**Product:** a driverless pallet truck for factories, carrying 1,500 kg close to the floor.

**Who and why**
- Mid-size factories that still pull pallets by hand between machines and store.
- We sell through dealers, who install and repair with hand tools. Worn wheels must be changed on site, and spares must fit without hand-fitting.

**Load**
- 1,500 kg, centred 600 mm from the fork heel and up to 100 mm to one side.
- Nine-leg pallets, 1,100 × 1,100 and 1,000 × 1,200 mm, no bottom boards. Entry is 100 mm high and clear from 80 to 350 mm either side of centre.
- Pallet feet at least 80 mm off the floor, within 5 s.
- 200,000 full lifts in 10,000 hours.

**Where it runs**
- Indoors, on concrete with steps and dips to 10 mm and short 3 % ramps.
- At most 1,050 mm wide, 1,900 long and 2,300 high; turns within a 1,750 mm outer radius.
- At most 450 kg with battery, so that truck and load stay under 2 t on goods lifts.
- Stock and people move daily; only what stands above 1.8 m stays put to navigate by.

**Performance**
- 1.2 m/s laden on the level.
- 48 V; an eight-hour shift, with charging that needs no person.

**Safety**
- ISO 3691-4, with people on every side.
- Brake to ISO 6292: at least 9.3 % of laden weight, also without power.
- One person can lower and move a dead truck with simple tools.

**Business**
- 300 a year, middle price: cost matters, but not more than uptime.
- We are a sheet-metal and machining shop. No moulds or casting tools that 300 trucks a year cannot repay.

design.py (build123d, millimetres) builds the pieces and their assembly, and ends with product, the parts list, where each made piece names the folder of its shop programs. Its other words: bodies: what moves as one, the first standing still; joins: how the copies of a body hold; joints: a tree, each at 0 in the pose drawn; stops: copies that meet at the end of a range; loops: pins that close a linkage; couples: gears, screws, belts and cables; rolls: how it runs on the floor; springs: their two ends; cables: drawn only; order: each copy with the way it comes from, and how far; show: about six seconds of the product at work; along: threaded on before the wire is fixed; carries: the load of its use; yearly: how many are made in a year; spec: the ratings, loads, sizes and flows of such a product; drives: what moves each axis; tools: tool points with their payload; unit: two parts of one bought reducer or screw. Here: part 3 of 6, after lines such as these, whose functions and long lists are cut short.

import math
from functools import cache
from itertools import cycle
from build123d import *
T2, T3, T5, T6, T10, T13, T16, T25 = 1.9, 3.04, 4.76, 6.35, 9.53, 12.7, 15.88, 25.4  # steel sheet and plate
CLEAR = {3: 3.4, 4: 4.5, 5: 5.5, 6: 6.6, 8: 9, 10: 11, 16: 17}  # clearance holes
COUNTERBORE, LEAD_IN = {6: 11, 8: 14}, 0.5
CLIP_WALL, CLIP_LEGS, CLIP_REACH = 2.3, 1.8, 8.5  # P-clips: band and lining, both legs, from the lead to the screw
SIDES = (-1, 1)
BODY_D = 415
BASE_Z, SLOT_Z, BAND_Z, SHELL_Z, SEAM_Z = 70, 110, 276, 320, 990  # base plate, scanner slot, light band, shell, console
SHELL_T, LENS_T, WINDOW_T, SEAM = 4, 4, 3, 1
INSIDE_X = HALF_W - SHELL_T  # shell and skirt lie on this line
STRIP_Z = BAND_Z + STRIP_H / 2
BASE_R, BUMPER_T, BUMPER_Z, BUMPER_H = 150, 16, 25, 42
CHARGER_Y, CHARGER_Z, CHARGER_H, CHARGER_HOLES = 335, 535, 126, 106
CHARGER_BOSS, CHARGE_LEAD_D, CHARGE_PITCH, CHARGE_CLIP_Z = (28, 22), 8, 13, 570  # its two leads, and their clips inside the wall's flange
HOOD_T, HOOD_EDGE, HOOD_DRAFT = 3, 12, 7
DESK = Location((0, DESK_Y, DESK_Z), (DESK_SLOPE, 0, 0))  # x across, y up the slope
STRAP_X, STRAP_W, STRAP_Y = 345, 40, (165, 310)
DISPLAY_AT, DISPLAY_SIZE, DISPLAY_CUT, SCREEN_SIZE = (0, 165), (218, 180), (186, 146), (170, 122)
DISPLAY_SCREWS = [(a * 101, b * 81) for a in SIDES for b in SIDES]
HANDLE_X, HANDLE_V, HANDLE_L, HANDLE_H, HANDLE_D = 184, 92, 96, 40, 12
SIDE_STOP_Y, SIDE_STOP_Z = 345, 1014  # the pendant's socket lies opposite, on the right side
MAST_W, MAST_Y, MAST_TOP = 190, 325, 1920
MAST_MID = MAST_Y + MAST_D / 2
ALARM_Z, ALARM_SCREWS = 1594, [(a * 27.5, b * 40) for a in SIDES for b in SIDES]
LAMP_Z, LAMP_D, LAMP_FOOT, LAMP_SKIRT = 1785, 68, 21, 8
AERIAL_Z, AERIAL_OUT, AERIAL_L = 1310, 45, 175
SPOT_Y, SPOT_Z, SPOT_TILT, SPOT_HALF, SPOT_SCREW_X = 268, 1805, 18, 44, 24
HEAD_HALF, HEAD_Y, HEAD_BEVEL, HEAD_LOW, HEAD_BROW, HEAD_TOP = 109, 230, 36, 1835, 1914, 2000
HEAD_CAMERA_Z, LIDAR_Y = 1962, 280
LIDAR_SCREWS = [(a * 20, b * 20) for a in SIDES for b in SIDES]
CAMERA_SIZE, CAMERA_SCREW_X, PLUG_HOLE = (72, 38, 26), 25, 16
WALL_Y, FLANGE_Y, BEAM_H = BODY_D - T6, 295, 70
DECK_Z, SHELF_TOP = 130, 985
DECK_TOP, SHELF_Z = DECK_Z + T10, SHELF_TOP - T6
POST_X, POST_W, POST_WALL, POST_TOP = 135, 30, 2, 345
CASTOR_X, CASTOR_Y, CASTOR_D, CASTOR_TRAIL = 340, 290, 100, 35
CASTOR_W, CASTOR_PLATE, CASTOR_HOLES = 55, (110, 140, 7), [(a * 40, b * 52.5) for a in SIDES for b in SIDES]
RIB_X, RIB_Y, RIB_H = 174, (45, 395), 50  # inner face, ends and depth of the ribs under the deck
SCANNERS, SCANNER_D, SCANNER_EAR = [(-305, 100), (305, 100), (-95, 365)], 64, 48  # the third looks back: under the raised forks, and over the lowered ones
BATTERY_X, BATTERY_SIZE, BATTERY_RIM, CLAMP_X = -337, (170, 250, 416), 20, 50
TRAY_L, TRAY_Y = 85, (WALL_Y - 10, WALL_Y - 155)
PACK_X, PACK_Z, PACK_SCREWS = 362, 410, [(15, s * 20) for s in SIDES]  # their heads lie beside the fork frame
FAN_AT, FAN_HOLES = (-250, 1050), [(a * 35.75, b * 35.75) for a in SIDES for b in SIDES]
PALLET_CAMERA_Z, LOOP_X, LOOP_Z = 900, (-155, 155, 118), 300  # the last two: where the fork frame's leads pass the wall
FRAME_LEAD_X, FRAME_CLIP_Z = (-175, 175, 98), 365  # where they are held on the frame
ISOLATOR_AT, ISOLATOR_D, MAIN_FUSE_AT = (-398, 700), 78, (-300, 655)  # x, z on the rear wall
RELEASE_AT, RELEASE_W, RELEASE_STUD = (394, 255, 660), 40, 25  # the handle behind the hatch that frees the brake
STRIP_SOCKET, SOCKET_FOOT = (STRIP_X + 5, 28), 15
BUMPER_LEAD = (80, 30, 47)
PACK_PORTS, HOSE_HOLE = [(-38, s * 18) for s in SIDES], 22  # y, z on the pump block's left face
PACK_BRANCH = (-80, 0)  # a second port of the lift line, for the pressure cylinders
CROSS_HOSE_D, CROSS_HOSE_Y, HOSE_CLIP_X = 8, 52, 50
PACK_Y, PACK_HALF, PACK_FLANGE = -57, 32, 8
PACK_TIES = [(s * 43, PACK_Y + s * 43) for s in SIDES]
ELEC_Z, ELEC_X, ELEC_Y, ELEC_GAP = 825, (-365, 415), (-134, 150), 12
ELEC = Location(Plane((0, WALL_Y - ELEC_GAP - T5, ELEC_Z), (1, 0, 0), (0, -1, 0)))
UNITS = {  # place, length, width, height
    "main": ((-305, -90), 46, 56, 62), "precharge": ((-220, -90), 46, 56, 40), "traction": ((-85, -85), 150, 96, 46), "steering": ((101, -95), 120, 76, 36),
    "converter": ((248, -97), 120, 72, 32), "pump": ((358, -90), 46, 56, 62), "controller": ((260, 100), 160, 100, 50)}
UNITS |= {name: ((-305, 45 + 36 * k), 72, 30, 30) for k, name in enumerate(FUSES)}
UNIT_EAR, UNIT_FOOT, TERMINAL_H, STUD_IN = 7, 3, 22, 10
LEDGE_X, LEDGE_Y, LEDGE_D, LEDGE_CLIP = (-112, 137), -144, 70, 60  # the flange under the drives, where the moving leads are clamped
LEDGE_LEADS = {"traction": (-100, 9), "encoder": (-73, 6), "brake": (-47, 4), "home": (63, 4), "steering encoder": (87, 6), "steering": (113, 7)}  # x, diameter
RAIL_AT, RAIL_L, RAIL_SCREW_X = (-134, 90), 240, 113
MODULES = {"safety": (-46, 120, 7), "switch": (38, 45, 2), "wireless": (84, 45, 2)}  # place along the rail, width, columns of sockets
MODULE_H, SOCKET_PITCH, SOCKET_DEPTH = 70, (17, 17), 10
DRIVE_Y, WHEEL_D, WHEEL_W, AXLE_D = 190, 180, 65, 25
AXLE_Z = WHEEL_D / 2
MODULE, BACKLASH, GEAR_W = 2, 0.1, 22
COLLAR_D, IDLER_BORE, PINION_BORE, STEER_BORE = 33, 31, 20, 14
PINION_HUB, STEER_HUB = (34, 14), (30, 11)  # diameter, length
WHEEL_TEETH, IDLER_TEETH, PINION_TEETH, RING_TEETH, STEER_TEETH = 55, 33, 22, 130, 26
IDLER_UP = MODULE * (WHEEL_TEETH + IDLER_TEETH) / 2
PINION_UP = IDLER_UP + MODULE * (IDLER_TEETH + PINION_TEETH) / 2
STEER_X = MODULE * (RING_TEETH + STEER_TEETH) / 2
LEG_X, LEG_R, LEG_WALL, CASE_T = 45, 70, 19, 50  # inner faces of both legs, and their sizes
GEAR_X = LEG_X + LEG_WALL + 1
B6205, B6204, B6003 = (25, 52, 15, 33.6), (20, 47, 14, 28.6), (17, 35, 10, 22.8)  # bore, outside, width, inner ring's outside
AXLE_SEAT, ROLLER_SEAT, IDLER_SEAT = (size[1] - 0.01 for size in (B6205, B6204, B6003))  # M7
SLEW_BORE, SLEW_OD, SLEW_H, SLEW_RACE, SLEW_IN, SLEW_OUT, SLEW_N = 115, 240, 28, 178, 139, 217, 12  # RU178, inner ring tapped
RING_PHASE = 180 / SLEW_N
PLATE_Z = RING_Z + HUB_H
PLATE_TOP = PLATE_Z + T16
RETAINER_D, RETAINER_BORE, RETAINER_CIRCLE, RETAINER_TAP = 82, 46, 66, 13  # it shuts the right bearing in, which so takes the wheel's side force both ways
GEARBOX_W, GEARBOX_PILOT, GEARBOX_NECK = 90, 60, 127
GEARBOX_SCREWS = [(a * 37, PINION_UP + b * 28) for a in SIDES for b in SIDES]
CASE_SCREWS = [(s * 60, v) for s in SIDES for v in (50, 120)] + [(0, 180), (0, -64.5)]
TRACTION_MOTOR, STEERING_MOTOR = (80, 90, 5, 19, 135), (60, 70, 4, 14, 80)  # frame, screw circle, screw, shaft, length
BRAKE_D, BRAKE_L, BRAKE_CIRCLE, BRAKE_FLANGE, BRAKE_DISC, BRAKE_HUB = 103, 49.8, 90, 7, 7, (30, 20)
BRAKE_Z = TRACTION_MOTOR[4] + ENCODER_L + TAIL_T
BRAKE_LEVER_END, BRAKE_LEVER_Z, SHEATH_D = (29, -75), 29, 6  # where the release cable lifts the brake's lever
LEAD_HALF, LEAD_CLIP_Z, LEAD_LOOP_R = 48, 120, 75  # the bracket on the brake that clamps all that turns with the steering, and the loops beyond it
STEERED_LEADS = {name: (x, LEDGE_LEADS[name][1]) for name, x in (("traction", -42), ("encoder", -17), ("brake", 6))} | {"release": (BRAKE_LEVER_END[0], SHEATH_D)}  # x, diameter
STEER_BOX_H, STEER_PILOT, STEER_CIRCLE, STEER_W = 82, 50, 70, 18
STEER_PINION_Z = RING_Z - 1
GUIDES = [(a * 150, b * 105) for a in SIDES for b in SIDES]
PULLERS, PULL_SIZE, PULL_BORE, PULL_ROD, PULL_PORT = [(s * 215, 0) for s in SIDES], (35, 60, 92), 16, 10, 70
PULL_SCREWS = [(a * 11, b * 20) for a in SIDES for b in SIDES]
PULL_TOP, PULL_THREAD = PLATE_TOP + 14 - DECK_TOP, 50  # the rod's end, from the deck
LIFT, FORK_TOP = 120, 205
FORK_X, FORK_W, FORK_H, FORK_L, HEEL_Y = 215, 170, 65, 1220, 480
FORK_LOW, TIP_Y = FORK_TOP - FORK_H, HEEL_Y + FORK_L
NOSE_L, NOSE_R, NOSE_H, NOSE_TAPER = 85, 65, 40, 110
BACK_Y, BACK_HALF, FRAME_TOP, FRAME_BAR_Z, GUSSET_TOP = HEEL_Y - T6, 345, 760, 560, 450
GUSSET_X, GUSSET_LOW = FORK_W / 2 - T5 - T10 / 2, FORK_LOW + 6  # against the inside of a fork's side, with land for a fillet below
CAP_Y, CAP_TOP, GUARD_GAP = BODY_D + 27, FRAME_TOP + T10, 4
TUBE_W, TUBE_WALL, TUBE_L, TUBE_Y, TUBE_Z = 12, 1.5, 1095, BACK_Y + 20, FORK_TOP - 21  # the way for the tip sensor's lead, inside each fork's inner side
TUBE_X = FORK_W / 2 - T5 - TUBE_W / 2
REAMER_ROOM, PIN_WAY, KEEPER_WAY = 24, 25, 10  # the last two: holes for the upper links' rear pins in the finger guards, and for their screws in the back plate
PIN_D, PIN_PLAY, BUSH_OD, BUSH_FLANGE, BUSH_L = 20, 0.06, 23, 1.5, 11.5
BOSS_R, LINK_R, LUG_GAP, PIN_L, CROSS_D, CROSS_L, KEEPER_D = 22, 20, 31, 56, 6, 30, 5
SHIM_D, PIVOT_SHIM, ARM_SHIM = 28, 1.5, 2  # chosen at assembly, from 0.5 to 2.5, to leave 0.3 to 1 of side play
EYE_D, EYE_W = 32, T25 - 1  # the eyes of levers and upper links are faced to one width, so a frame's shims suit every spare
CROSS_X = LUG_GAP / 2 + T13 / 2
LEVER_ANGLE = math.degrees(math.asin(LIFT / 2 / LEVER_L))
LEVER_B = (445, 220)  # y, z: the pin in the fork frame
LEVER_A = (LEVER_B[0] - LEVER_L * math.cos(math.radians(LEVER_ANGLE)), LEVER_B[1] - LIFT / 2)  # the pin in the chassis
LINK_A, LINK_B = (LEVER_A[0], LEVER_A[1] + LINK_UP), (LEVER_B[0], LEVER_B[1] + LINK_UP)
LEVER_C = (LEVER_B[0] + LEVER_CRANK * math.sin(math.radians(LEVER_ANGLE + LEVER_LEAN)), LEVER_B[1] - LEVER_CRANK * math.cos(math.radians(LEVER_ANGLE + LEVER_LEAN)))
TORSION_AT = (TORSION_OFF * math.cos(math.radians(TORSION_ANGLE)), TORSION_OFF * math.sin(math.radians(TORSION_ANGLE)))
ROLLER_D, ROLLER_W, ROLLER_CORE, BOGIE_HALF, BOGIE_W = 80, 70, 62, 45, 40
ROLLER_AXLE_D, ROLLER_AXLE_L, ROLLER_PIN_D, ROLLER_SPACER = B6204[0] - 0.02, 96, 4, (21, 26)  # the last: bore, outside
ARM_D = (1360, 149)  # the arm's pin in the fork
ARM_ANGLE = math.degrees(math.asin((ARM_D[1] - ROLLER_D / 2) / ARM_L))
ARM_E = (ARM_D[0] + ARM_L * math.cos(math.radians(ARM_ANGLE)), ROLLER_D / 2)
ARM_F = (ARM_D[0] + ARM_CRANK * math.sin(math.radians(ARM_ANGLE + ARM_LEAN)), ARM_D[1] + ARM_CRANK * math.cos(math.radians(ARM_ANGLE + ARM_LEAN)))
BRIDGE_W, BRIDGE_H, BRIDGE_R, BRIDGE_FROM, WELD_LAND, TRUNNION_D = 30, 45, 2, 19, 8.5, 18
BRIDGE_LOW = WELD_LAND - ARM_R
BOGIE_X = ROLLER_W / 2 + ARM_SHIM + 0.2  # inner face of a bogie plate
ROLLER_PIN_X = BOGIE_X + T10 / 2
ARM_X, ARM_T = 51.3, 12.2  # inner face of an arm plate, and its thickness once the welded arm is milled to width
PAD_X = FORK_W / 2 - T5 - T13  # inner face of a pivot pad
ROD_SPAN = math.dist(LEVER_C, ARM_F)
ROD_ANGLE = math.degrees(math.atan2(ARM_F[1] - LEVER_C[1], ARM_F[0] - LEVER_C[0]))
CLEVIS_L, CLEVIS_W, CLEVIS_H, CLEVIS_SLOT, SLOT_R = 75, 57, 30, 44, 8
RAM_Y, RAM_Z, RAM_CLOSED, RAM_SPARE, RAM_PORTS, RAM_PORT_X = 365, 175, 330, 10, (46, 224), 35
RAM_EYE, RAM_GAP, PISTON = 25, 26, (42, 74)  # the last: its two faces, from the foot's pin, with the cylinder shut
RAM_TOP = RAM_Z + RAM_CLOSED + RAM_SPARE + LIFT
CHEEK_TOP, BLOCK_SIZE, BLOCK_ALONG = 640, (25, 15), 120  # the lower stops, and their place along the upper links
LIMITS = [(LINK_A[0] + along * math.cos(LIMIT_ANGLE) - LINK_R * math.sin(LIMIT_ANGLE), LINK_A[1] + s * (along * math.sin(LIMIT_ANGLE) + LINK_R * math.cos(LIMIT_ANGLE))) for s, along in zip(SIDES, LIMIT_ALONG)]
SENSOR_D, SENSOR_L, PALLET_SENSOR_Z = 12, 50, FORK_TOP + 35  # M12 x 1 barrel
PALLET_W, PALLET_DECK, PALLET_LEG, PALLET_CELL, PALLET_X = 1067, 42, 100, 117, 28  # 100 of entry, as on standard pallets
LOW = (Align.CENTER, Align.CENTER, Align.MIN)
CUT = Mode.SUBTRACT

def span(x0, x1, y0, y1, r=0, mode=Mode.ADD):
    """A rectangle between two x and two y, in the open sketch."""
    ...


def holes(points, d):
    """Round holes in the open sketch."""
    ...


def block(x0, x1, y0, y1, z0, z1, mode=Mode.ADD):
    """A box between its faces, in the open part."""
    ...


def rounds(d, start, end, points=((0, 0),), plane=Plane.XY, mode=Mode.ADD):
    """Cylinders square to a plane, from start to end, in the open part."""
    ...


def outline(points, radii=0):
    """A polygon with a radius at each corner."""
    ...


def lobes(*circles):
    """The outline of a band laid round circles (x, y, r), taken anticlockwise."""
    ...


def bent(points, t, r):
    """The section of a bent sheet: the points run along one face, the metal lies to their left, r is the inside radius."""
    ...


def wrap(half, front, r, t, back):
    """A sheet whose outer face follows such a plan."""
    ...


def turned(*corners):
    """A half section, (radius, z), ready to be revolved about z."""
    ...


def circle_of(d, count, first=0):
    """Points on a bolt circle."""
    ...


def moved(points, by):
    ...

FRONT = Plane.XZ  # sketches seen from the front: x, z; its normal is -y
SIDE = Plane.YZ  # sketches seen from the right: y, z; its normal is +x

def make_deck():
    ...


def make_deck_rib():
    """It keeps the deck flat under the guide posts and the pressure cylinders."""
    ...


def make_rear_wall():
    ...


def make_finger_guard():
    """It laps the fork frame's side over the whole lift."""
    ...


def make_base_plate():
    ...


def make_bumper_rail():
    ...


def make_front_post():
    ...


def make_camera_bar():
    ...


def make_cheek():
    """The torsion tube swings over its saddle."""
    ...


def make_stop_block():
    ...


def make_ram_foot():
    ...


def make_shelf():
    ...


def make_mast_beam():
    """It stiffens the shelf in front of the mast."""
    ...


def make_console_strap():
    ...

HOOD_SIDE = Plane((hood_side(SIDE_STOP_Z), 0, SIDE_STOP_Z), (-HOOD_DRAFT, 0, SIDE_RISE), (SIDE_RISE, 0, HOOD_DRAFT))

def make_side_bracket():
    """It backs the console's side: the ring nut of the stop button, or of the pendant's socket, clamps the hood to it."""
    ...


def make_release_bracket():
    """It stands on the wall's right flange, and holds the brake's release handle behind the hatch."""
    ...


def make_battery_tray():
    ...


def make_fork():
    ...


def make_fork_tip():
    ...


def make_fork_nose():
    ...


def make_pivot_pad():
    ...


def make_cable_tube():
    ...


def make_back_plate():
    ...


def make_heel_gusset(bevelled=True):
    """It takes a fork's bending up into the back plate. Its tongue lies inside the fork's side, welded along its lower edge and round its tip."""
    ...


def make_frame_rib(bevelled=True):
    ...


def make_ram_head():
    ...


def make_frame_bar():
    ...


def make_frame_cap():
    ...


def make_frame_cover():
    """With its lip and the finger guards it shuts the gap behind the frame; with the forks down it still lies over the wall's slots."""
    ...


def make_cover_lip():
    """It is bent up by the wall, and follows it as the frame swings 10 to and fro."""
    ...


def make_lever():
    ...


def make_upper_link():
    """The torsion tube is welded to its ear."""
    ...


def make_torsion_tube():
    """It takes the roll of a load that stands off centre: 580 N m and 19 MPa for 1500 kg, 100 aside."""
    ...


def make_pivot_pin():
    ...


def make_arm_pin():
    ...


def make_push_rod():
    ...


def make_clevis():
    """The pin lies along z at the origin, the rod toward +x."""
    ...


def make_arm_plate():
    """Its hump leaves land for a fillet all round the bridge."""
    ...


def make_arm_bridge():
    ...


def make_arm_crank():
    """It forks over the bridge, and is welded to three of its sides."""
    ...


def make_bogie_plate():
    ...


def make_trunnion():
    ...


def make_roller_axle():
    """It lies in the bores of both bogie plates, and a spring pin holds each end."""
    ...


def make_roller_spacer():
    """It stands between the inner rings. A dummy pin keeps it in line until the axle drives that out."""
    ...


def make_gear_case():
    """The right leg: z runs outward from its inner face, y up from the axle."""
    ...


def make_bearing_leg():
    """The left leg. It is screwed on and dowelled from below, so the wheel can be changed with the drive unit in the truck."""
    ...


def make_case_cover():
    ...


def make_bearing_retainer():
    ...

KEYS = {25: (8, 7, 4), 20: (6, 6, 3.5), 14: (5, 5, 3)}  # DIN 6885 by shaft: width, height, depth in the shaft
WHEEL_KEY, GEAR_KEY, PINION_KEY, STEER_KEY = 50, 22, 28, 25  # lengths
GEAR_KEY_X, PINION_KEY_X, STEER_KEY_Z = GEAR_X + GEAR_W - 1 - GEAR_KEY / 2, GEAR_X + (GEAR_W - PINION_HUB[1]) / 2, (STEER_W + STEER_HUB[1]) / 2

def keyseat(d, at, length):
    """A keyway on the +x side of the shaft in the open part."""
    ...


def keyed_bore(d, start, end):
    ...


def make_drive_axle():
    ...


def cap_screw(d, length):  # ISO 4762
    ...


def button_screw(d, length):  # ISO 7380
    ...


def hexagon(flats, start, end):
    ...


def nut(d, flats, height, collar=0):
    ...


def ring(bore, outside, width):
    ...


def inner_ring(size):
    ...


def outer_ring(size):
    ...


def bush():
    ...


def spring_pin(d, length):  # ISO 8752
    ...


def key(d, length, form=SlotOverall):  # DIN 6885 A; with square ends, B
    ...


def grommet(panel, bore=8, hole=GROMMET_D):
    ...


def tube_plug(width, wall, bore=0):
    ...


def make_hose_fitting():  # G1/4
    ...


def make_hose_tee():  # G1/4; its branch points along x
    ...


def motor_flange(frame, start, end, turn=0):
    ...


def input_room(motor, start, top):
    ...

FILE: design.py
def make_traction_gearbox():
    """Its origin is where its two axes cross."""
    half = GEARBOX_W / 2
    with BuildPart() as case:
        block(2 - half, half, -half, half, 2 - half, half - 2)
        chamfer(case.edges().filter_by(Axis.X), 4)
        rounds(GEARBOX_PILOT - 0.05, half, half + 4, plane=SIDE)
        rounds(76, half - 2, GEARBOX_NECK - 14)
        motor_flange(TRACTION_MOTOR[0], GEARBOX_NECK - 14, GEARBOX_NECK)
        input_room(TRACTION_MOTOR, 0, GEARBOX_NECK)
        rounds(25.1, -30.5, half + 4, plane=SIDE, mode=CUT)
        rounds(51, 19.8, 30.2, plane=SIDE, mode=CUT)
        rounds(6, half - 18, half, moved(GEARBOX_SCREWS, (0, -PINION_UP)), SIDE, CUT)
        rounds(5, GEARBOX_NECK - 14, GEARBOX_NECK, circle_of(TRACTION_MOTOR[1], 4, 45), mode=CUT)
    return case.part


def make_traction_output():
    end = GEAR_X + GEAR_W - 0.5
    with BuildPart() as shaft:
        rounds(25, -30, GEAR_X - PINION_HUB[1])
        rounds(50, 20, 30)
        rounds(PINION_BORE, 0, end)
        rounds(8, end - 20, end, mode=CUT)
        keyseat(PINION_BORE, PINION_KEY_X, PINION_KEY)
    return shaft.part


def make_steering_gearbox():
    with BuildPart() as case:
        motor_flange(64, 0, 8)
        rounds(STEER_PILOT - 0.05, -5, 0)
        rounds(58, 8, STEER_BOX_H - 12)
        motor_flange(STEERING_MOTOR[0], STEER_BOX_H - 12, STEER_BOX_H, 45)
        input_room(STEERING_MOTOR, 20, STEER_BOX_H)
        rounds(18.1, -5, 20, mode=CUT)
        rounds(41, 9.8, 24.2, mode=CUT)
        rounds(CLEAR[5], 0, 8, circle_of(STEER_CIRCLE, 4, 45), mode=CUT)
        rounds(4, STEER_BOX_H - 12, STEER_BOX_H, circle_of(STEERING_MOTOR[1], 4), mode=CUT)
    return case.part


def make_steering_output():
    low = STEER_PINION_Z - PLATE_TOP
    with BuildPart() as shaft:
        rounds(18, low + STEER_W + STEER_HUB[1], 10)
        rounds(40, 10, 24)
        rounds(13, 16, 24, mode=CUT)  # the sun runs in here
        rounds(STEER_BORE, low + 0.5, 0)
        rounds(5, low, low + 15, mode=CUT)
        keyseat(STEER_BORE, low + STEER_KEY_Z, STEER_KEY)
    return shaft.part


def slewing_ring(inner):
    race, vee, mid = SLEW_RACE / 2 + (-0.25 if inner else 0.25), 4, SLEW_H / 2
    edge = SLEW_BORE / 2 if inner else SLEW_OD / 2
    with BuildPart() as part:
        revolve(turned((race, 0), (edge, 0), (edge, SLEW_H), (race, SLEW_H), (race, mid + vee), (race + vee, mid), (race, mid - vee)), Axis.Z)
        if inner:
            rounds(8, 0, SLEW_H, circle_of(SLEW_IN, SLEW_N), mode=CUT)
        else:
            with Locations((0, 0, SLEW_H)), PolarLocations(SLEW_OUT / 2, SLEW_N, RING_PHASE):
                CounterBoreHole(CLEAR[8] / 2, COUNTERBORE[8] / 2, 8.6)
    return part.part


@cache
def tread(d, core, width):
    with BuildPart() as part:
        Cylinder(d / 2, width)
        fillet(part.edges().filter_by(GeomType.CIRCLE), 4)
        Cylinder(core / 2, width, mode=CUT)
    return part.part


def make_wheel_centre():
    half = WHEEL_W / 2
    with BuildPart() as centre:
        Cylinder(72, WHEEL_W)
        for s in SIDES:
            revolve(turned((26, s * half), (30, s * 8), (60, s * 8), (63, s * half)), Axis.Z, mode=CUT)
        keyed_bore(AXLE_D, -half, half)
    return centre.part


def make_roller_core():
    half = ROLLER_W / 2
    with BuildPart() as core:
        Cylinder(ROLLER_CORE / 2, ROLLER_W)
        rounds(41, -half, half, mode=CUT)
        for s in SIDES:
            rounds(ROLLER_SEAT, s * half, s * (half - B6204[2]), mode=CUT)
    return core.part


CASTOR_AXLE = (CASTOR_TRAIL, CASTOR_D / 2 - DECK_Z)  # y, z from the middle of its plate


def make_castor_plate():
    width, length, t = CASTOR_PLATE
    with BuildPart() as plate:
        with BuildSketch():
            RectangleRounded(width, length, 12)
            holes(CASTOR_HOLES, CLEAR[10])
        extrude(amount=-t)
        revolve(turned((0, -t), (44, -t), (44, -16), (10, -16), (10, -23.4), (15, -23.4), (15, -27), (0, -27)), Axis.Z)  # ball race and king pin
    return plate.part


def make_castor_fork():
    inner, outer = CASTOR_W / 2 + 3, CASTOR_W / 2 + 9
    with BuildPart() as fork:
        with BuildSketch(SIDE):
            add(lobes((-20, -28, 11.8), (*CASTOR_AXLE, 17), (24, -28, 11.8)))
        extrude(amount=outer, both=True)
        block(-inner, inner, -60, 60, -DECK_Z, -23.2, CUT)
        rounds(86, -23.2, -16.2)
        rounds(20.1, -24, -16, mode=CUT)
        rounds(15, -outer, outer, [CASTOR_AXLE], SIDE)
        for s in SIDES:  # the axle bolt's head and nut
            with BuildSketch(SIDE.offset(s * outer)):
                with Locations(CASTOR_AXLE):
                    RegularPolygon(10, 6)
            extrude(amount=s * 6)
    return fork.part


def make_castor_wheel():
    side = CASTOR_W / 2
    half = [(CASTOR_D / 2, side - 4), (CASTOR_D / 2 - 3, side), (39, side), (37, side - 2), (20, side + 1), (14, side + 1), (14, side + 2.8), (7.55, side + 2.8)]  # tread, side disc, bearing
    with BuildPart() as wheel:
        revolve(turned(*[(r, -z) for r, z in half[::-1]], *half), Axis.Z)
    return wheel.part


# ---- Bought hydraulics

def ram_eye(z, way):
    half = RAM_EYE / 2
    rounds(40, -half, half, [(0, z)], SIDE)
    block(-half, half, -16, 16, z, z + way * 25)
    rounds(PIN_D + 0.2, -half, half, [(0, z)], SIDE, CUT)


def make_ram_barrel():
    """The lift ends at its gland. Over the last 1.5 that opens a valve in the piston, which spills the pump's oil to the rod's side and the tank."""
    top, gland = RAM_CLOSED - 36, PISTON[1] + RAM_SPARE + LIFT
    with BuildPart() as barrel:
        rounds(50, 24, top)
        chamfer(barrel.edges().filter_by(GeomType.CIRCLE), 2)
        ports = [(0, z) for z in RAM_PORTS]
        rounds(22, 0, RAM_PORT_X, ports, SIDE)
        rounds(13.2, RAM_PORT_X - 12, RAM_PORT_X, ports, SIDE, CUT)
        rounds(6, 0, RAM_PORT_X, ports, SIDE, CUT)
        rounds(40, PISTON[0], gland, mode=CUT)
        rounds(34, gland, RAM_PORTS[1] + 6, mode=CUT)
        rounds(25.1, gland, top, mode=CUT)
        ram_eye(0, 1)
    return barrel.part


def make_ram_rod():
    with BuildPart() as rod:
        rounds(39.9, *PISTON)
        rounds(25, PISTON[1], RAM_CLOSED - 23)
        ram_eye(RAM_CLOSED, -1)
    return rod.part


def make_pull_barrel():
    """A block cylinder. The oil enters on the rod's side; the other side breathes."""
    width, length, height = PULL_SIZE
    with BuildPart() as barrel:
        block(-width / 2, width / 2, -length / 2, length / 2, 0, height)
        chamfer(barrel.edges().filter_by(Axis.Z), 1)
        rounds(PULL_BORE, 10, PULL_PORT + 4, mode=CUT)
        rounds(PULL_ROD + 0.1, PULL_PORT, height, mode=CUT)
        rounds(13.2, length / 2 - 12, length / 2, [(0, PULL_PORT)], FRONT, CUT)
        rounds(4, 0, length / 2, [(0, PULL_PORT), (0, 13)], FRONT, CUT)
        rounds(CLEAR[6], 0, height, PULL_SCREWS, mode=CUT)
    return barrel.part


def make_pull_rod():
    with BuildPart() as rod:
        rounds(PULL_BORE - 0.1, 33, 49)
        rounds(PULL_ROD, 49, PULL_TOP)
        chamfer(rod.edges().group_by(Axis.Z)[-1], 1)
    return rod.part


def make_pack_block():
    """Pump block with check valve, relief valve and flow regulator; its back lies on y = 0."""
    with BuildPart() as part:
        block(-52, 52, -110, 0, -PACK_HALF, PACK_HALF)
        rounds(22, 110, 124, [(-26, 0)], FRONT)  # relief valve
        rounds(20, 90, 110, [(22, 0)], FRONT, CUT)
        rounds(8, 0, 18, PACK_SCREWS, FRONT, CUT)
        rounds(13.2, -52, -40, PACK_PORTS + [PACK_BRANCH], SIDE, CUT)
        for s in SIDES:
            rounds(6, s * PACK_HALF, s * (PACK_HALF - 13), PACK_TIES, mode=CUT)
    return part.part


def pack_flange(side):
    with BuildSketch(Plane.XY.offset(side * PACK_HALF)) as flange:
        with Locations((0, PACK_Y)):
            RectangleRounded(103, 103, 8)
        holes(PACK_TIES, CLEAR[6])
    extrude(flange.sketch, side * PACK_FLANGE)


def make_pack_motor():
    with BuildPart() as part:
        rounds(90, PACK_HALF, 190, [(0, PACK_Y)])
        fillet(part.edges().group_by(Axis.Z)[-1], 8)
        rounds(10, 190, 204, [(s * 18, PACK_Y) for s in SIDES])
        pack_flange(1)
    return part.part


def make_pack_tank():
    with BuildPart() as part:
        rounds(102, -222, -PACK_HALF, [(0, PACK_Y)])
        fillet(part.edges().group_by(Axis.Z)[0], 15)
        rounds(26, -PACK_Y, 124, [(0, -62)], FRONT)  # filler
        pack_flange(-1)
    return part.part


def make_pack_valve():
    with BuildPart() as part:
        rounds(20, 92, 110, [(22, 0)], FRONT)
        rounds(36, 110, 156, [(22, 0)], FRONT)
        rounds(16, 156, 166, [(22, 0)], FRONT)
        rounds(6, 166, 172, [(22, 0)], FRONT)
        rounds(18, 172, 180, [(22, 0)], FRONT)  # the knob lowers the forks without power
        block(9, 35, -148, -120, 0, 40)
    return part.part


# ---- Bought electrics

def make_battery():
    width, depth, height = BATTERY_SIZE
    with BuildPart() as pack:
        block(-width / 2, width / 2, -depth, 0, 0, height)
        fillet(pack.edges().filter_by(Axis.Y), 6)
        with BuildSketch(SIDE):  # the rim that the clamps hook over
            add(outline([(-BATTERY_RIM, height), (0, height), (0, height + BATTERY_RIM), (-BATTERY_RIM, height + BATTERY_RIM)], [0, 0, 0, 5]))
        extrude(amount=width / 2 - 8, both=True)
        block(-20, 20, -110, -60, height, height + 22)  # power plug
        block(-55, 55, -190, -170, height, height + 34)  # handle
        block(-43, 43, -190, -170, height, height + 24, CUT)
    return pack.part


def make_charger_block():
    with BuildPart() as part:
        with BuildSketch():
            RectangleRounded(60, CHARGER_H, 4)
        extrude(amount=19)
        with BuildSketch():  # its two leads are moulded in, and leave this boss upward
            RectangleRounded(*CHARGER_BOSS, 3)
        extrude(amount=-19)
        with Locations(*[(0, s * CHARGER_HOLES / 2, 19) for s in SIDES]):
            CounterBoreHole(CLEAR[5] / 2, 5, 8)
        for s in SIDES:
            block(-24, 24, s * 8, s * 42, 16, 19, CUT)
    return part.part


def make_charger_contact():
    with BuildPart() as part:
        Box(48, 34, 3, align=LOW)
    return part.part


def unit(name, fins=0, strips=SIDES):
    """A control unit on two ears, with terminal strips or studs."""
    _, length, width, height = UNITS[name]
    with BuildPart() as part:
        with BuildSketch():
            RectangleRounded(length + 4 * UNIT_EAR - 2, width, 3)
            holes([(s * (length / 2 + UNIT_EAR), 0) for s in SIDES], CLEAR[4])
        extrude(amount=UNIT_FOOT)
        with BuildSketch():
            RectangleRounded(length, width - 1, 4)
        extrude(amount=height)
        if fins:
            with Locations((0, 0, height)), GridLocations(length / (fins + 1), 0, fins, 1):
                Box(5, width, 16, mode=CUT)
            for s in strips:
                block(-0.38 * length, 0.38 * length, s * (width / 2 - 2), s * (width / 2 + 10), 8, TERMINAL_H)
        else:
            rounds(8, height, height + 12, [(s * (length / 2 - STUD_IN), 0) for s in SIDES])
    return part.part


def make_din_rail():  # EN 60715, 35 x 7.5
    with BuildPart() as rail:
        with BuildSketch(SIDE):
            add(bent([(-17.5, 6.5), (-13.5, 6.5), (-13.5, 0), (13.5, 0), (13.5, 6.5), (17.5, 6.5)], 1, 0.5))
        extrude(amount=RAIL_L / 2, both=True)
        rounds(CLEAR[4], 0, 1, [(s * RAIL_SCREW_X, 0) for s in SIDES], mode=CUT)
    return rail.part


def rail_module(name):
    (_, width, columns), height = MODULES[name], MODULE_H
    with BuildPart() as part:
        block(-width / 2, width / 2, -48, 48, 3, height)
        chamfer(part.edges().filter_by(Axis.X).group_by(Axis.Z)[-1], 10)
        block(-width, width, -16, 16, 0, 6.5, CUT)
        block(-width, width, -17.5, 17.5, 6.5, 7.5, CUT)
        with Locations((0, 0, height)), GridLocations(*SOCKET_PITCH, columns, 4):
            Box(14, 12, 2 * SOCKET_DEPTH, mode=CUT)
    return part.part


def make_isolator():
    """The switch behind the wall, screwed onto its handle's barrel."""
    with BuildPart() as part:
        rounds(32, 0, 14)
        with BuildSketch(Plane.XY.offset(14)):
            RectangleRounded(44, 56, 6)
        extrude(amount=ISOLATOR_D - 14)
        rounds(8, ISOLATOR_D, ISOLATOR_D + 12, [(0, s * 16) for s in SIDES])
        rounds(22, 0, 14, mode=CUT)
    return part.part


def make_isolator_handle():
    with BuildPart() as part:
        add(operator(10))
        with BuildSketch(Plane.XY.offset(10)):
            SlotOverall(52, 12, rotation=90)
        extrude(amount=18)
    return part.part


def make_strip_socket():
    """The skirt's lead plugs in from above."""
    with BuildPart() as part:
        with BuildSketch():
            span(-8, SOCKET_FOOT + 6, -8, 8, 3)
            holes([(SOCKET_FOOT, 0)], CLEAR[5])
        extrude(amount=CLIP_LEGS)
        rounds(15, 0, 26)
    return part.part


def make_fan():
    with BuildPart() as fan:
        with BuildSketch():
            RectangleRounded(80, 80, 4)
            holes([(0, 0)], 76)
            holes(FAN_HOLES, CLEAR[4])
            Circle(17)
            with PolarLocations(26, 7):
                Rectangle(28, 5, rotation=20)
        extrude(amount=25)
    return fan.part

def make_scanner():
    """It hangs head down through the deck; z = 0 is the deck's top."""
    with BuildPart() as scanner:
        with BuildSketch():
            SlotCenterToCenter(2 * SCANNER_EAR, 18)
            holes([(s * SCANNER_EAR, 0) for s in SIDES], CLEAR[5])
        extrude(amount=5)
        with BuildSketch():
            RectangleRounded(76, 76, 14)
        extrude(amount=42)
        r = SCANNER_D / 2
        revolve(turned((0, 0), (r, 0), (r, -26), (r - 7, -62), (0, -62)), Axis.Z)
    return scanner.part


def make_lidar():
    with BuildPart() as lidar:
        with BuildSketch():
            RectangleRounded(52, 52, 6)
            holes(LIDAR_SCREWS, 4)
        extrude(amount=8)
        rounds(42, 8, 45)
        fillet(lidar.edges().group_by(Axis.Z)[-1], 4)
        revolve(turned((20, 22), (22, 22), (22, 36), (20, 36)), Axis.Z, mode=CUT)  # its window
    return lidar.part


@cache
def make_camera():
    width, height, depth = CAMERA_SIZE
    with BuildPart() as camera:
        with BuildSketch():
            RectangleRounded(width, height, 6)
        extrude(amount=depth)
        fillet(camera.edges().group_by(Axis.Z)[-1], 2)
        rounds(10, depth - 1, depth, [(-22, 0), (0, 0), (22, 0)], mode=CUT)
        rounds(4, 0, 10, [(s * CAMERA_SCREW_X, 0) for s in SIDES], mode=CUT)
    return camera.part


@cache
def make_sensor(reach):
    """An M12 x 1 barrel whose face stands so far beyond its lock nut."""
    with BuildPart() as sensor:
        rounds(SENSOR_D, -reach, SENSOR_L - reach)
        hexagon(17, 0, 4)
    return sensor.part


def make_bumper():
    with BuildPart() as bumper:
        with BuildSketch():
            add(wrap(INSIDE_X + BUMPER_T, -BUMPER_T, BASE_R + BUMPER_T, BUMPER_T, BODY_D))
        extrude(amount=BUMPER_H)
        for face in (bumper.faces().sort_by(Axis.Z)[0], bumper.faces().sort_by(Axis.Z)[-1]):
            front = face.edges().sort_by(Axis.Y)[0]
            fillet(bumper.edges().sort_by_distance(front.center())[0], 10)
    return bumper.part


def make_display():
    with BuildPart() as display:
        with BuildSketch():
            RectangleRounded(*DISPLAY_SIZE, 8)
        extrude(amount=14)
        chamfer(display.edges().group_by(Axis.Z)[-1], 3)
        with Locations((0, 0, -15)):
            Box(DISPLAY_CUT[0] - 3, DISPLAY_CUT[1] - 3, 30)
        with Locations((0, 0, 11)):
            Box(SCREEN_SIZE[0] + 3, SCREEN_SIZE[1] + 3, 3, align=LOW, mode=CUT)
        rounds(4, 0, 9, DISPLAY_SCREWS, mode=CUT)
    return display.part


def make_screen():
    with BuildPart() as screen:
        with Locations((0, 0, 11)):
            Box(*SCREEN_SIZE, 2, align=LOW)
    return screen.part


def make_handle():
    half, top = HANDLE_L / 2, HANDLE_H - HANDLE_D / 2
    with BuildPart() as handle:
        with BuildLine(SIDE):
            FilletPolyline((-half, 0), (-half, top), (half, top), (half, 0), radius=16)
        with BuildSketch():
            with Locations((0, -half)):
                Circle(HANDLE_D / 2)
        sweep()
        rounds(5, 0, 12, [(0, -half), (0, half)], mode=CUT)
    return handle.part


@cache
def operator(collar, behind=14):
    """The front of a 22 mm panel device: its collar, and the threaded barrel that passes the panel."""
    with BuildPart() as part:
        rounds(29.5, 0, collar)
        fillet(part.edges().group_by(Axis.Z)[-1], 1.2)
        rounds(22, -behind, 0)
    return part.part


@cache
def contact_block():
    """Ring nut and contacts, screwed onto that barrel."""
    with BuildPart() as part:
        rounds(29, 0, 14)
        block(-10, 10, -19, 19, 14, 42)
        block(-0.3, 0.3, -19, 19, 20, 42, CUT)
        rounds(22, 0, 14, mode=CUT)
        rounds(6, 40, 42, [(a * 5, b * 14) for a in SIDES for b in SIDES], mode=CUT)
    return part.part


def button_head(d, height, edge):
    with BuildPart() as part:
        rounds(d, 0, height)
        fillet(part.edges().group_by(Axis.Z)[-1], edge)
    return part.part


def make_selector():
    with BuildPart() as part:
        add(operator(6))
        with BuildSketch(Plane.XY.offset(6)):
            SlotOverall(26, 6, rotation=60)
        extrude(amount=11)
    return part.part


def make_lamp_foot():
    with BuildPart() as foot:
        rounds(LAMP_D - 4, 0, LAMP_FOOT)
        rounds(22, -14, 0)
        rounds(8, -14, 0, mode=CUT)
    return foot.part


def make_lamp_dome():
    with BuildPart() as dome:
        rounds(LAMP_D, 0, LAMP_SKIRT)
        with Locations((0, 0, LAMP_SKIRT)):
            Sphere(LAMP_D / 2, arc_size1=0, align=LOW)
    return dome.part


def make_aerial():
    """Its stud lies along z, its whip along x."""
    with BuildPart() as aerial:
        rounds(10, -12, 0)
        rounds(15, 0, 10)
        rounds(10, 10, AERIAL_OUT)
        rounds(13, -7, 45, [(0, AERIAL_OUT)], SIDE)  # knuckle
        rounds(11, 45, AERIAL_L, [(0, AERIAL_OUT)], SIDE)
        fillet(aerial.edges().group_by(Axis.X)[-1], 4)
    return aerial.part


def make_spotlight():
    with BuildPart() as lamp:
        revolve(turned((0, -22), (28, -22), (41, -8), (41, 22), (39, 24), (29, 24), (29, 20), (0, 20)), Axis.Z)
        rounds(16, -SPOT_HALF, SPOT_HALF, plane=SIDE)
        for s in SIDES:
            rounds(5, s * SPOT_HALF, s * (SPOT_HALF - 12), plane=SIDE, mode=CUT)
    return lamp.part


def make_alarm():
    with BuildPart() as alarm:
        with BuildSketch():
            RectangleRounded(76, 100, 6)
        extrude(amount=48)
        rounds(62, 44, 48, mode=CUT)
        rounds(5, 0, 12, ALARM_SCREWS, mode=CUT)
    return alarm.part


def make_pallet():
    pitch = 4 * PALLET_CELL
    with BuildPart() as pallet:
        with BuildSketch():
            RectangleRounded(PALLET_W, PALLET_W, 12)
            with GridLocations(PALLET_CELL, PALLET_CELL, 9, 9):
                Rectangle(PALLET_CELL - 27, PALLET_CELL - 27, mode=CUT)
        extrude(amount=PALLET_DECK)
        with BuildSketch():
            with GridLocations(pitch, pitch, 3, 3):
                Rectangle(PALLET_CELL - 3, PALLET_CELL - 3)
        extrude(amount=-PALLET_LEG, taper=4)
        with Locations((0, 0, 6 - PALLET_LEG)), GridLocations(pitch, pitch, 3, 3):
            Box(PALLET_CELL - 27, PALLET_CELL - 27, PALLET_LEG, align=LOW, mode=CUT)
    return pallet.part


# ---- Places

X, Y, Z = Vector(1, 0, 0), Vector(0, 1, 0), Vector(0, 0, 1)


def at(point, way, across=None):
    """A place whose z points that way."""
    return Location(Plane(point, x_dir=across, z_dir=way))


def upright(x, point=(0, 0), angle=0):
    """A place whose z points to the right, and whose x and y are the truck's y and z, turned by an angle."""
    return at((x, *point), X, Y) * Rot(0, 0, angle)


def facing(y, point=(0, 0)):
    """A place whose z points forward, and whose x and y are the truck's x and z."""
    return at((point[0], y, point[1]), -Y, X)


def keyed(d, along=0):
    """The place of a key in its shaft."""
    return at((d / 2 - KEYS[d][2], 0, along), X, Z)


def lugs(x, gap=LUG_GAP):
    """The two plates beside a pivot."""
    return [upright(x - gap / 2 - T13), upright(x + gap / 2)]


def bushes(x, *points, width=EYE_W):
    """Two bushes for each hole of a lever."""
    return [at((x + s * width / 2, *p), s * X) for p in points for s in SIDES]


def clip_screw(place, d):
    """The place of the screw of a clip."""
    return place * Pos(d / 2 + CLIP_REACH, 0, CLIP_LEGS)


FORKS = [s * FORK_X for s in SIDES]
PIVOTS = [upright(x, p) for p in (LEVER_A, LINK_A, LEVER_B, LINK_B) for x in FORKS] + [upright((RAM_GAP - LUG_GAP) / 2, (RAM_Y, z)) for z in (RAM_Z, RAM_TOP)]
ROD_PIVOTS = [upright(x, p, ROD_ANGLE + 90) for p in (LEVER_C, ARM_F) for x in FORKS]
LINK_STOPS = [upright(x, LINK_A, -LEVER_ANGLE) * Pos(BLOCK_ALONG, -LINK_R - BLOCK_SIZE[1] / 2) for x in FORKS]
BATTERY_STOPS = [upright(BATTERY_X + s * 30, (WALL_Y - BATTERY_SIZE[1] - 1 - BLOCK_SIZE[1] / 2, DECK_TOP + BLOCK_SIZE[0] / 2), 90) for s in SIDES]
CLEVISES = [upright(x, p, ROD_ANGLE + turn) for x in FORKS for p, turn in ((LEVER_C, 0), (ARM_F, 180))]
ROLLERS = [upright(x, (ARM_E[0] + s * BOGIE_HALF, ARM_E[1]), 90) for x in FORKS for s in SIDES]
ROLLER_BEARINGS = [place * Pos(0, 0, z) for place in ROLLERS for z in (-ROLLER_W / 2, ROLLER_W / 2 - B6204[2])]
CABLE_TUBES = [at((s * (FORK_X - TUBE_X), TUBE_Y, TUBE_Z), Y, X) for s in SIDES]
CASTORS = [Pos(s * CASTOR_X, CASTOR_Y, DECK_Z) for s in SIDES]
DRIVE = Pos(0, DRIVE_Y, 0)
AXLE = upright(0, (DRIVE_Y, AXLE_Z), 90)
IDLER = upright(0, (DRIVE_Y, AXLE_Z + IDLER_UP), 90)
PINION = upright(0, (DRIVE_Y, AXLE_Z + PINION_UP), 180 / PINION_TEETH - 90)
CASE = upright(LEG_X, (DRIVE_Y, AXLE_Z))
GEARBOX = Pos(0, DRIVE_Y, AXLE_Z + PINION_UP)
TRACTION = GEARBOX * Pos(0, 0, GEARBOX_NECK)
STEER_BOX = Pos(STEER_X, DRIVE_Y, PLATE_TOP)
STEER_SHAFT = Pos(STEER_X, DRIVE_Y, STEER_PINION_Z) * Rot(0, 0, 180 / STEER_TEETH)
STEERING = STEER_BOX * Pos(0, 0, STEER_BOX_H) * Rot(0, 0, 45)
BRAKE = TRACTION * Pos(0, 0, BRAKE_Z)
LEAD_BRACKET = BRAKE * Pos(0, 0, BRAKE_L)
SHEATH_END, RELEASE = LEAD_BRACKET * Pos(*BRAKE_LEVER_END, T5), at(RELEASE_AT, X, Z)
RETAINER = at((LEG_X, DRIVE_Y, AXLE_Z), -X, Y)
POSTS = moved(GUIDES, (0, DRIVE_Y))
PULLS = [DRIVE * Pos(*point, DECK_TOP) for point in PULLERS]
PULL_PORTS = [place * facing(-PULL_SIZE[1] / 2, (0, PULL_PORT)) for place in PULLS]
IDLER_END = IDLER * Pos(0, 0, LEG_X) * Rot(180, 0, 0)
ISOLATOR, MAIN_FUSE = facing(WALL_Y, ISOLATOR_AT), facing(WALL_Y, MAIN_FUSE_AT)
STRIP_SOCKETS = [at((s * STRIP_SOCKET[0], STRIP_SOCKET[1], DECK_TOP), Z, s * X) for s in SIDES]
LEDGE_CLIPS = [(ELEC * at((x, LEDGE_Y, LEDGE_CLIP), Y, X), d) for x, d in LEDGE_LEADS.values()]
FRAME_CLIPS = [(at((x, BACK_Y, FRAME_CLIP_Z), -Y, -math.copysign(1, x) * X), 4) for x in FRAME_LEAD_X]
HOSE_CLIPS = [(at((s * HOSE_CLIP_X, CROSS_HOSE_Y, DECK_TOP), Z, -Y), CROSS_HOSE_D) for s in SIDES]
STEERED_CLIPS = [(LEAD_BRACKET * facing(0, (x, LEAD_CLIP_Z)), d) for x, d in STEERED_LEADS.values()]
CHARGE_CLIPS = [(at((T6 - INSIDE_X, CHARGER_Y + s * CHARGE_PITCH / 2, CHARGE_CLIP_Z), X, s * Y), CHARGE_LEAD_D) for s in SIDES]
OPEN_CLIPS = LEDGE_CLIPS + FRAME_CLIPS + HOSE_CLIPS + STEERED_CLIPS  # nothing lies behind their screws
CLIPS = OPEN_CLIPS + CHARGE_CLIPS
PACK = Pos(PACK_X, WALL_Y, PACK_Z)
CHARGER = at((-INSIDE_X, CHARGER_Y, CHARGER_Z), -X, -Y)
PANEL, UNDER = DESK * Pos(0, 0, T2), Rot(180, 0, 0)
SHAFT_ENDS = [place * Pos(0, 0, GEAR_X + GEAR_W) for place in (AXLE, PINION)] + [AXLE * UNDER * Pos(0, 0, LEG_X + B6205[2])]
SIDE_BRACKETS = [Pos(0, SIDE_STOP_Y, 0) * Rot(0, 0, turn) for turn in (180, 0)]
SIDE_STOP, PENDANT = [place * HOOD_SIDE.location for place in SIDE_BRACKETS]
BEHIND_BRACKET = Pos(0, 0, -HOOD_T - T3) * UNDER
STOP_COLLAR, SIDE_COLLAR, PENDANT_CAP = 38, 8, 12
LAMPS = [at((s * MAST_W / 2, MAST_MID, LAMP_Z), s * X, Z) for s in SIDES]
AERIALS = [at((s * MAST_W / 2, MAST_MID, AERIAL_Z), s * X, Z) for s in SIDES]
SPOT = facing(SPOT_Y, (0, SPOT_Z)) * Rot(SPOT_TILT, 0, 0)
CAMERAS = [facing(HEAD_Y, (0, HEAD_CAMERA_Z)), facing(SHELL_T + POST_W, (0, STRIP_Z)), at((0, BODY_D, PALLET_CAMERA_Z), Y, X)]
BANDS = [Pos(0, 0, STRIP_Z) * Rot(0, turn, 0) for turn in (180, 0)]
PALLET_AT = (PALLET_X, HEEL_Y + 5 + PALLET_W / 2, FORK_TOP)


def copies(part, places):
    return [place * part for place in places]


def on(place, points, z=0, turn=Rot()):
    """Places at points of another place's plane."""
    return [place * Pos(u, v, z) * turn for u, v in points]


if __name__ == "__main__":
    assembly = Compound(children=[
        Pos(0, 0, DECK_Z) * make_deck(),  # Deck-1
        *copies(make_deck_rib(), [upright(s * (RIB_X + T10 / 2) - T10 / 2, (0, DECK_Z)) for s in SIDES]),  # Deck rib
        Pos() * make_rear_wall(),  # Rear wall-1
        Pos(0, 0, BASE_Z - T5) * make_base_plate(),  # Base plate-1
        Pos(0, 0, BUMPER_Z + 2) * make_bumper_rail(),  # Bumper rail-1
        *copies(make_front_post(), [Pos(s * POST_X, SHELL_T + POST_W / 2, BASE_Z) for s in SIDES]),  # Front post
        CAMERAS[1] * Pos(0, 0, -T3) * make_camera_bar(),  # Camera bar-1
        *copies(make_cheek(), [place for x in FORKS for place in lugs(x)]),  # Cheek
        *copies(make_stop_block(), LINK_STOPS + BATTERY_STOPS),  # Stop block
        *copies(make_ram_foot(), lugs(0, RAM_GAP)),  # Ram foot
        *copies(make_finger_guard(), [upright(s * (BACK_HALF + GUARD_GAP + T3 / 2) - T3 / 2) for s in SIDES]),  # Finger guard
        *copies(grommet(T3, 0, PIN_WAY), [at((s * (BACK_HALF + GUARD_GAP + T3), *LINK_B), s * X) for s in SIDES]),  # Guard plug
        Pos(0, 0, SHELF_Z) * make_shelf(),  # Shelf-1
        facing(FLANGE_Y + T6, (0, SHELF_TOP)) * make_mast_beam(),  # Mast beam-1
        *copies(make_console_strap(), [Pos(s * STRAP_X, 0, 0) for s in SIDES]),  # Console strap
        *copies(make_side_bracket(), SIDE_BRACKETS),  # Side bracket
        Pos() * make_release_bracket(),  # Release bracket-1
        *copies(make_battery_tray(), [Pos(BATTERY_X, y, DECK_TOP) for y in TRAY_Y]),  # Battery tray
        *copies(tube_plug(POST_W, POST_WALL), [Pos(s * POST_X, SHELL_T + POST_W / 2, POST_TOP) for s in SIDES]),  # Tube plug
        *copies(grommet(T6, 4), [facing(WALL_Y, (x, LOOP_Z)) for x in LOOP_X]),  # Wall grommet
        *copies(grommet(T5), [Pos(*BUMPER_LEAD[:2], BASE_Z), ELEC * Pos(0, PALLET_CAMERA_Z - ELEC_Z)]),  # Plate grommet
        Pos(*BUMPER_LEAD[:2], DECK_TOP) * grommet(T10),  # Deck grommet-1

        *copies(make_fork(), [Pos(x, 0, 0) for x in FORKS]),  # Fork
        *copies(make_fork_tip(), [Pos(x, TIP_Y, FORK_TOP - T5) for x in FORKS]),  # Fork tip
        *copies(make_fork_nose(), [Pos(x, TIP_Y, FORK_TOP - T5) for x in FORKS]),  # Fork nose
        *copies(make_pivot_pad(), [upright(x + side, ARM_D) for x in FORKS for side in (-PAD_X - T13, PAD_X)]),  # Pivot pad
        *copies(make_cable_tube(), CABLE_TUBES),  # Cable tube
        *copies(tube_plug(TUBE_W, TUBE_WALL, 5), [place * end for end in (UNDER, Pos(0, 0, TUBE_L)) for place in CABLE_TUBES]),  # Tube bush
        Pos() * make_back_plate(),  # Back plate-1
        *copies(make_frame_rib(), [place for x in FORKS for place in lugs(x)]),  # Frame rib
        *copies(make_heel_gusset(), [upright(x + s * GUSSET_X - T10 / 2) for x in FORKS for s in SIDES]),  # Heel gusset
        *copies(make_ram_head(), lugs(0, RAM_GAP)),  # Ram head
        Pos(0, 0, FRAME_BAR_Z - T10) * make_frame_bar(),  # Frame bar-1
        Pos(0, 0, FRAME_TOP) * make_frame_cap(),  # Frame cap-1
        Pos() * make_frame_cover(),  # Frame cover-1
        Pos() * make_cover_lip(),  # Cover lip-1
        *copies(make_sensor(T5), [*[facing(TIP_Y - T5, (x, FORK_TOP - T5 - NOSE_H / 2)) for x in FORKS], facing(BACK_Y, (0, PALLET_SENSOR_Z))]),  # Photo sensor

        *copies(make_lever(), [upright(x, LEVER_A, LEVER_ANGLE) for x in FORKS]),  # Lever
        *copies(bush(), [place for x in FORKS for place in bushes(x, LEVER_A, LEVER_B, LEVER_C)]),  # Lever bush
        *copies(make_upper_link(), [upright(x, LINK_A, LEVER_ANGLE) for x in FORKS]),  # Upper link
        upright(0, LINK_A, LEVER_ANGLE) * Pos(*TORSION_AT) * make_torsion_tube(),  # Torsion tube-1
        *copies(bush(), [place for x in FORKS for place in bushes(x, LINK_A, LINK_B)]),  # Link bush
        *copies(make_pivot_pin(), PIVOTS + ROD_PIVOTS),  # Pivot pin
        *copies(make_arm_pin(), [upright(x, ARM_D) for x in FORKS]),  # Arm pin
        *copies(ring(PIN_D + 0.1, SHIM_D, PIVOT_SHIM), [place * Pos(0, 0, z) for place in PIVOTS[:8] for z in (-LUG_GAP / 2, LUG_GAP / 2 - PIVOT_SHIM)]),  # Pivot shim
        *copies(ring(PIN_D + 0.1, SHIM_D, ARM_SHIM), [upright(x + side, ARM_D) for x in FORKS for side in (-PAD_X, PAD_X - ARM_SHIM)]),  # Arm shim
        *copies(cap_screw(KEEPER_D, 25), [place * at((-BOSS_R, 0, CROSS_X), -X) for place in PIVOTS[:6] + PIVOTS[8:]] + [facing(ARM_D[0] - BOSS_R, (x + PAD_X + T13 / 2, ARM_D[1])) for x in FORKS]),  # Keeper screw
        *copies(cap_screw(KEEPER_D, 25), [at((x + CROSS_X, BACK_Y, LINK_B[1]), Y) for x in FORKS]),  # Rear keeper screw
        *copies(spring_pin(CROSS_D, CROSS_L), [place * at((CROSS_L / 2, 0, CROSS_X), X) for place in ROD_PIVOTS]),  # Cross pin
        *copies(make_push_rod(), [upright(x, LEVER_C, ROD_ANGLE) * Pos(ROD_SPAN / 2, 0, 0) * Rot(0, 90, 0) for x in FORKS]),  # Push rod
        *copies(make_clevis(), CLEVISES[::2]),  # Left-hand clevis
        *copies(make_clevis(), CLEVISES[1::2]),  # Clevis
        *copies(nut(16, 24, 8), [place * Pos(CLEVIS_L, 0, 0) * Rot(0, 90, 0) for place in CLEVISES[::2]]),  # Left-hand jam nut
        *copies(nut(16, 24, 8), [place * Pos(CLEVIS_L, 0, 0) * Rot(0, 90, 0) for place in CLEVISES[1::2]]),  # Jam nut
        *copies(make_arm_plate(), [upright(x + side, ARM_D, -ARM_ANGLE) for x in FORKS for side in (-ARM_X - ARM_T, ARM_X)]),  # Arm plate
        *copies(make_arm_bridge(), [upright(x, ARM_D, -ARM_ANGLE) * Pos(BRIDGE_FROM + BRIDGE_W / 2, BRIDGE_LOW + BRIDGE_H / 2) for x in FORKS]),  # Arm bridge
        *copies(make_arm_crank(), [upright(x, ARM_D, -ARM_ANGLE) for x in FORKS]),  # Arm crank
        *copies(bush(), [place for x in FORKS for s in SIDES for place in (at((x + s * (ARM_X + ARM_T), *ARM_D), s * X), at((x + s * ARM_X, *ARM_E), -s * X))]),  # Arm bush
        *copies(bush(), [place for x in FORKS for place in bushes(x, ARM_F, width=T25)]),  # Crank bush
        *copies(make_bogie_plate(), [at((x + s * BOGIE_X, *ARM_E), s * X, Y) for x in FORKS for s in SIDES]),  # Bogie plate
        *copies(make_trunnion(), [at((x + s * (BOGIE_X + T10), *ARM_E), s * X) for x in FORKS for s in SIDES]),  # Trunnion
        *copies(make_roller_axle(), ROLLERS),  # Roller axle
        *copies(spring_pin(ROLLER_PIN_D, BOGIE_W), [place * at((BOGIE_W / 2, 0, s * ROLLER_PIN_X), X) for place in ROLLERS for s in SIDES]),  # Roller pin
        *copies(make_roller_spacer(), ROLLERS),  # Roller spacer
        *copies(ring(PIN_D + 0.1, SHIM_D, ARM_SHIM), [place * turn * Pos(0, 0, ROLLER_W / 2) for place in ROLLERS for turn in (UNDER, Rot())]),  # Roller shim
        *copies(inner_ring(B6204), ROLLER_BEARINGS),  # Roller bearing inner
        *copies(outer_ring(B6204), ROLLER_BEARINGS),  # Roller bearing outer
        *copies(make_roller_core(), ROLLERS),  # Roller core
        *copies(tread(ROLLER_D, ROLLER_CORE, ROLLER_W), ROLLERS),  # Roller tread

        Pos(0, RAM_Y, RAM_Z) * make_ram_barrel(),  # Cylinder barrel-1
        Pos(0, RAM_Y, RAM_TOP - RAM_CLOSED) * make_ram_rod(),  # Cylinder rod-1
        PACK * make_pack_block(),  # Pump block-1
        PACK * make_pack_motor(),  # Pump motor-1
        PACK * make_pack_tank(),  # Oil tank-1
        PACK * make_pack_valve(),  # Lowering valve-1
        *copies(cap_screw(6, 16), on(PACK, PACK_TIES, PACK_HALF + PACK_FLANGE) + on(PACK, PACK_TIES, -PACK_HALF - PACK_FLANGE, UNDER)),  # Flange screw
        *copies(cap_screw(8, 20), [at((PACK_X + x, BODY_D, PACK_Z + z), Y) for x, z in PACK_SCREWS]),  # Pump screw
        at((RAM_PORT_X, RAM_Y, RAM_Z + RAM_PORTS[0]), X) * make_hose_fitting(),  # Burst valve-1
        *copies(make_hose_fitting(), [at((RAM_PORT_X, RAM_Y, RAM_Z + RAM_PORTS[1]), X)] + [PACK * at((-52, *p), -X) for p in PACK_PORTS + [PACK_BRANCH]] + PULL_PORTS[:1]),  # Hose fitting
        PULL_PORTS[1] * make_hose_tee(),  # Hose tee-1
        *copies(make_pull_barrel(), PULLS),  # Pressure cylinder
        *copies(make_pull_rod(), PULLS),  # Pressure rod
        *copies(cap_screw(6, 100), [screw for place in PULLS for screw in on(place, PULL_SCREWS, PULL_SIZE[2])]),  # Cylinder screw
        *copies(nut(PULL_ROD, 16, 8.4), on(DRIVE, PULLERS, PLATE_Z, UNDER) + on(DRIVE, PULLERS, PLATE_TOP)),  # Rod nut
        *copies(make_sensor(T13), [at((FORK_X - LUG_GAP / 2 - T13, *point), -X) for point in LIMITS]),  # Lift switch

        *copies(make_castor_plate(), CASTORS),  # Castor plate
        *copies(make_castor_fork(), CASTORS),  # Castor fork
        *copies(make_castor_wheel(), [place * upright(0, CASTOR_AXLE) for place in CASTORS]),  # Castor wheel
        *copies(cap_screw(10, 16), [screw for place in CASTORS for screw in on(place, CASTOR_HOLES, -CASTOR_PLATE[2], UNDER)]),  # Castor screw

        CASE * make_gear_case(),  # Gear case-1
        CASE * Pos(0, 0, CASE_T) * make_case_cover(),  # Case cover-1
        *copies(button_screw(4, 10), on(CASE, CASE_SCREWS, CASE_T + T2)),  # Case screw
        RETAINER * make_bearing_retainer(),  # Bearing retainer-1
        *copies(cap_screw(5, 14), on(RETAINER, circle_of(RETAINER_CIRCLE, 4, 45), T5)),  # Retainer screw
        at((-LEG_X, DRIVE_Y, AXLE_Z), -X, -Y) * make_bearing_leg(),  # Bearing leg-1
        *copies(inner_ring(B6205), [AXLE * Pos(0, 0, z) for z in (-LEG_X - B6205[2], LEG_X)]),  # Axle bearing inner
        *copies(outer_ring(B6205), [AXLE * Pos(0, 0, z) for z in (-LEG_X - B6205[2], LEG_X)]),  # Axle bearing outer
        AXLE * make_drive_axle(),  # Drive axle-1
        AXLE * keyed(AXLE_D) * key(AXLE_D, WHEEL_KEY),  # Wheel key-1
        AXLE * keyed(AXLE_D, GEAR_KEY_X) * key(AXLE_D, GEAR_KEY, Rectangle),  # Gear key-1
        AXLE * make_wheel_centre(),  # Wheel centre-1
        AXLE * tread(WHEEL_D, 144, WHEEL_W),  # Wheel tread-1
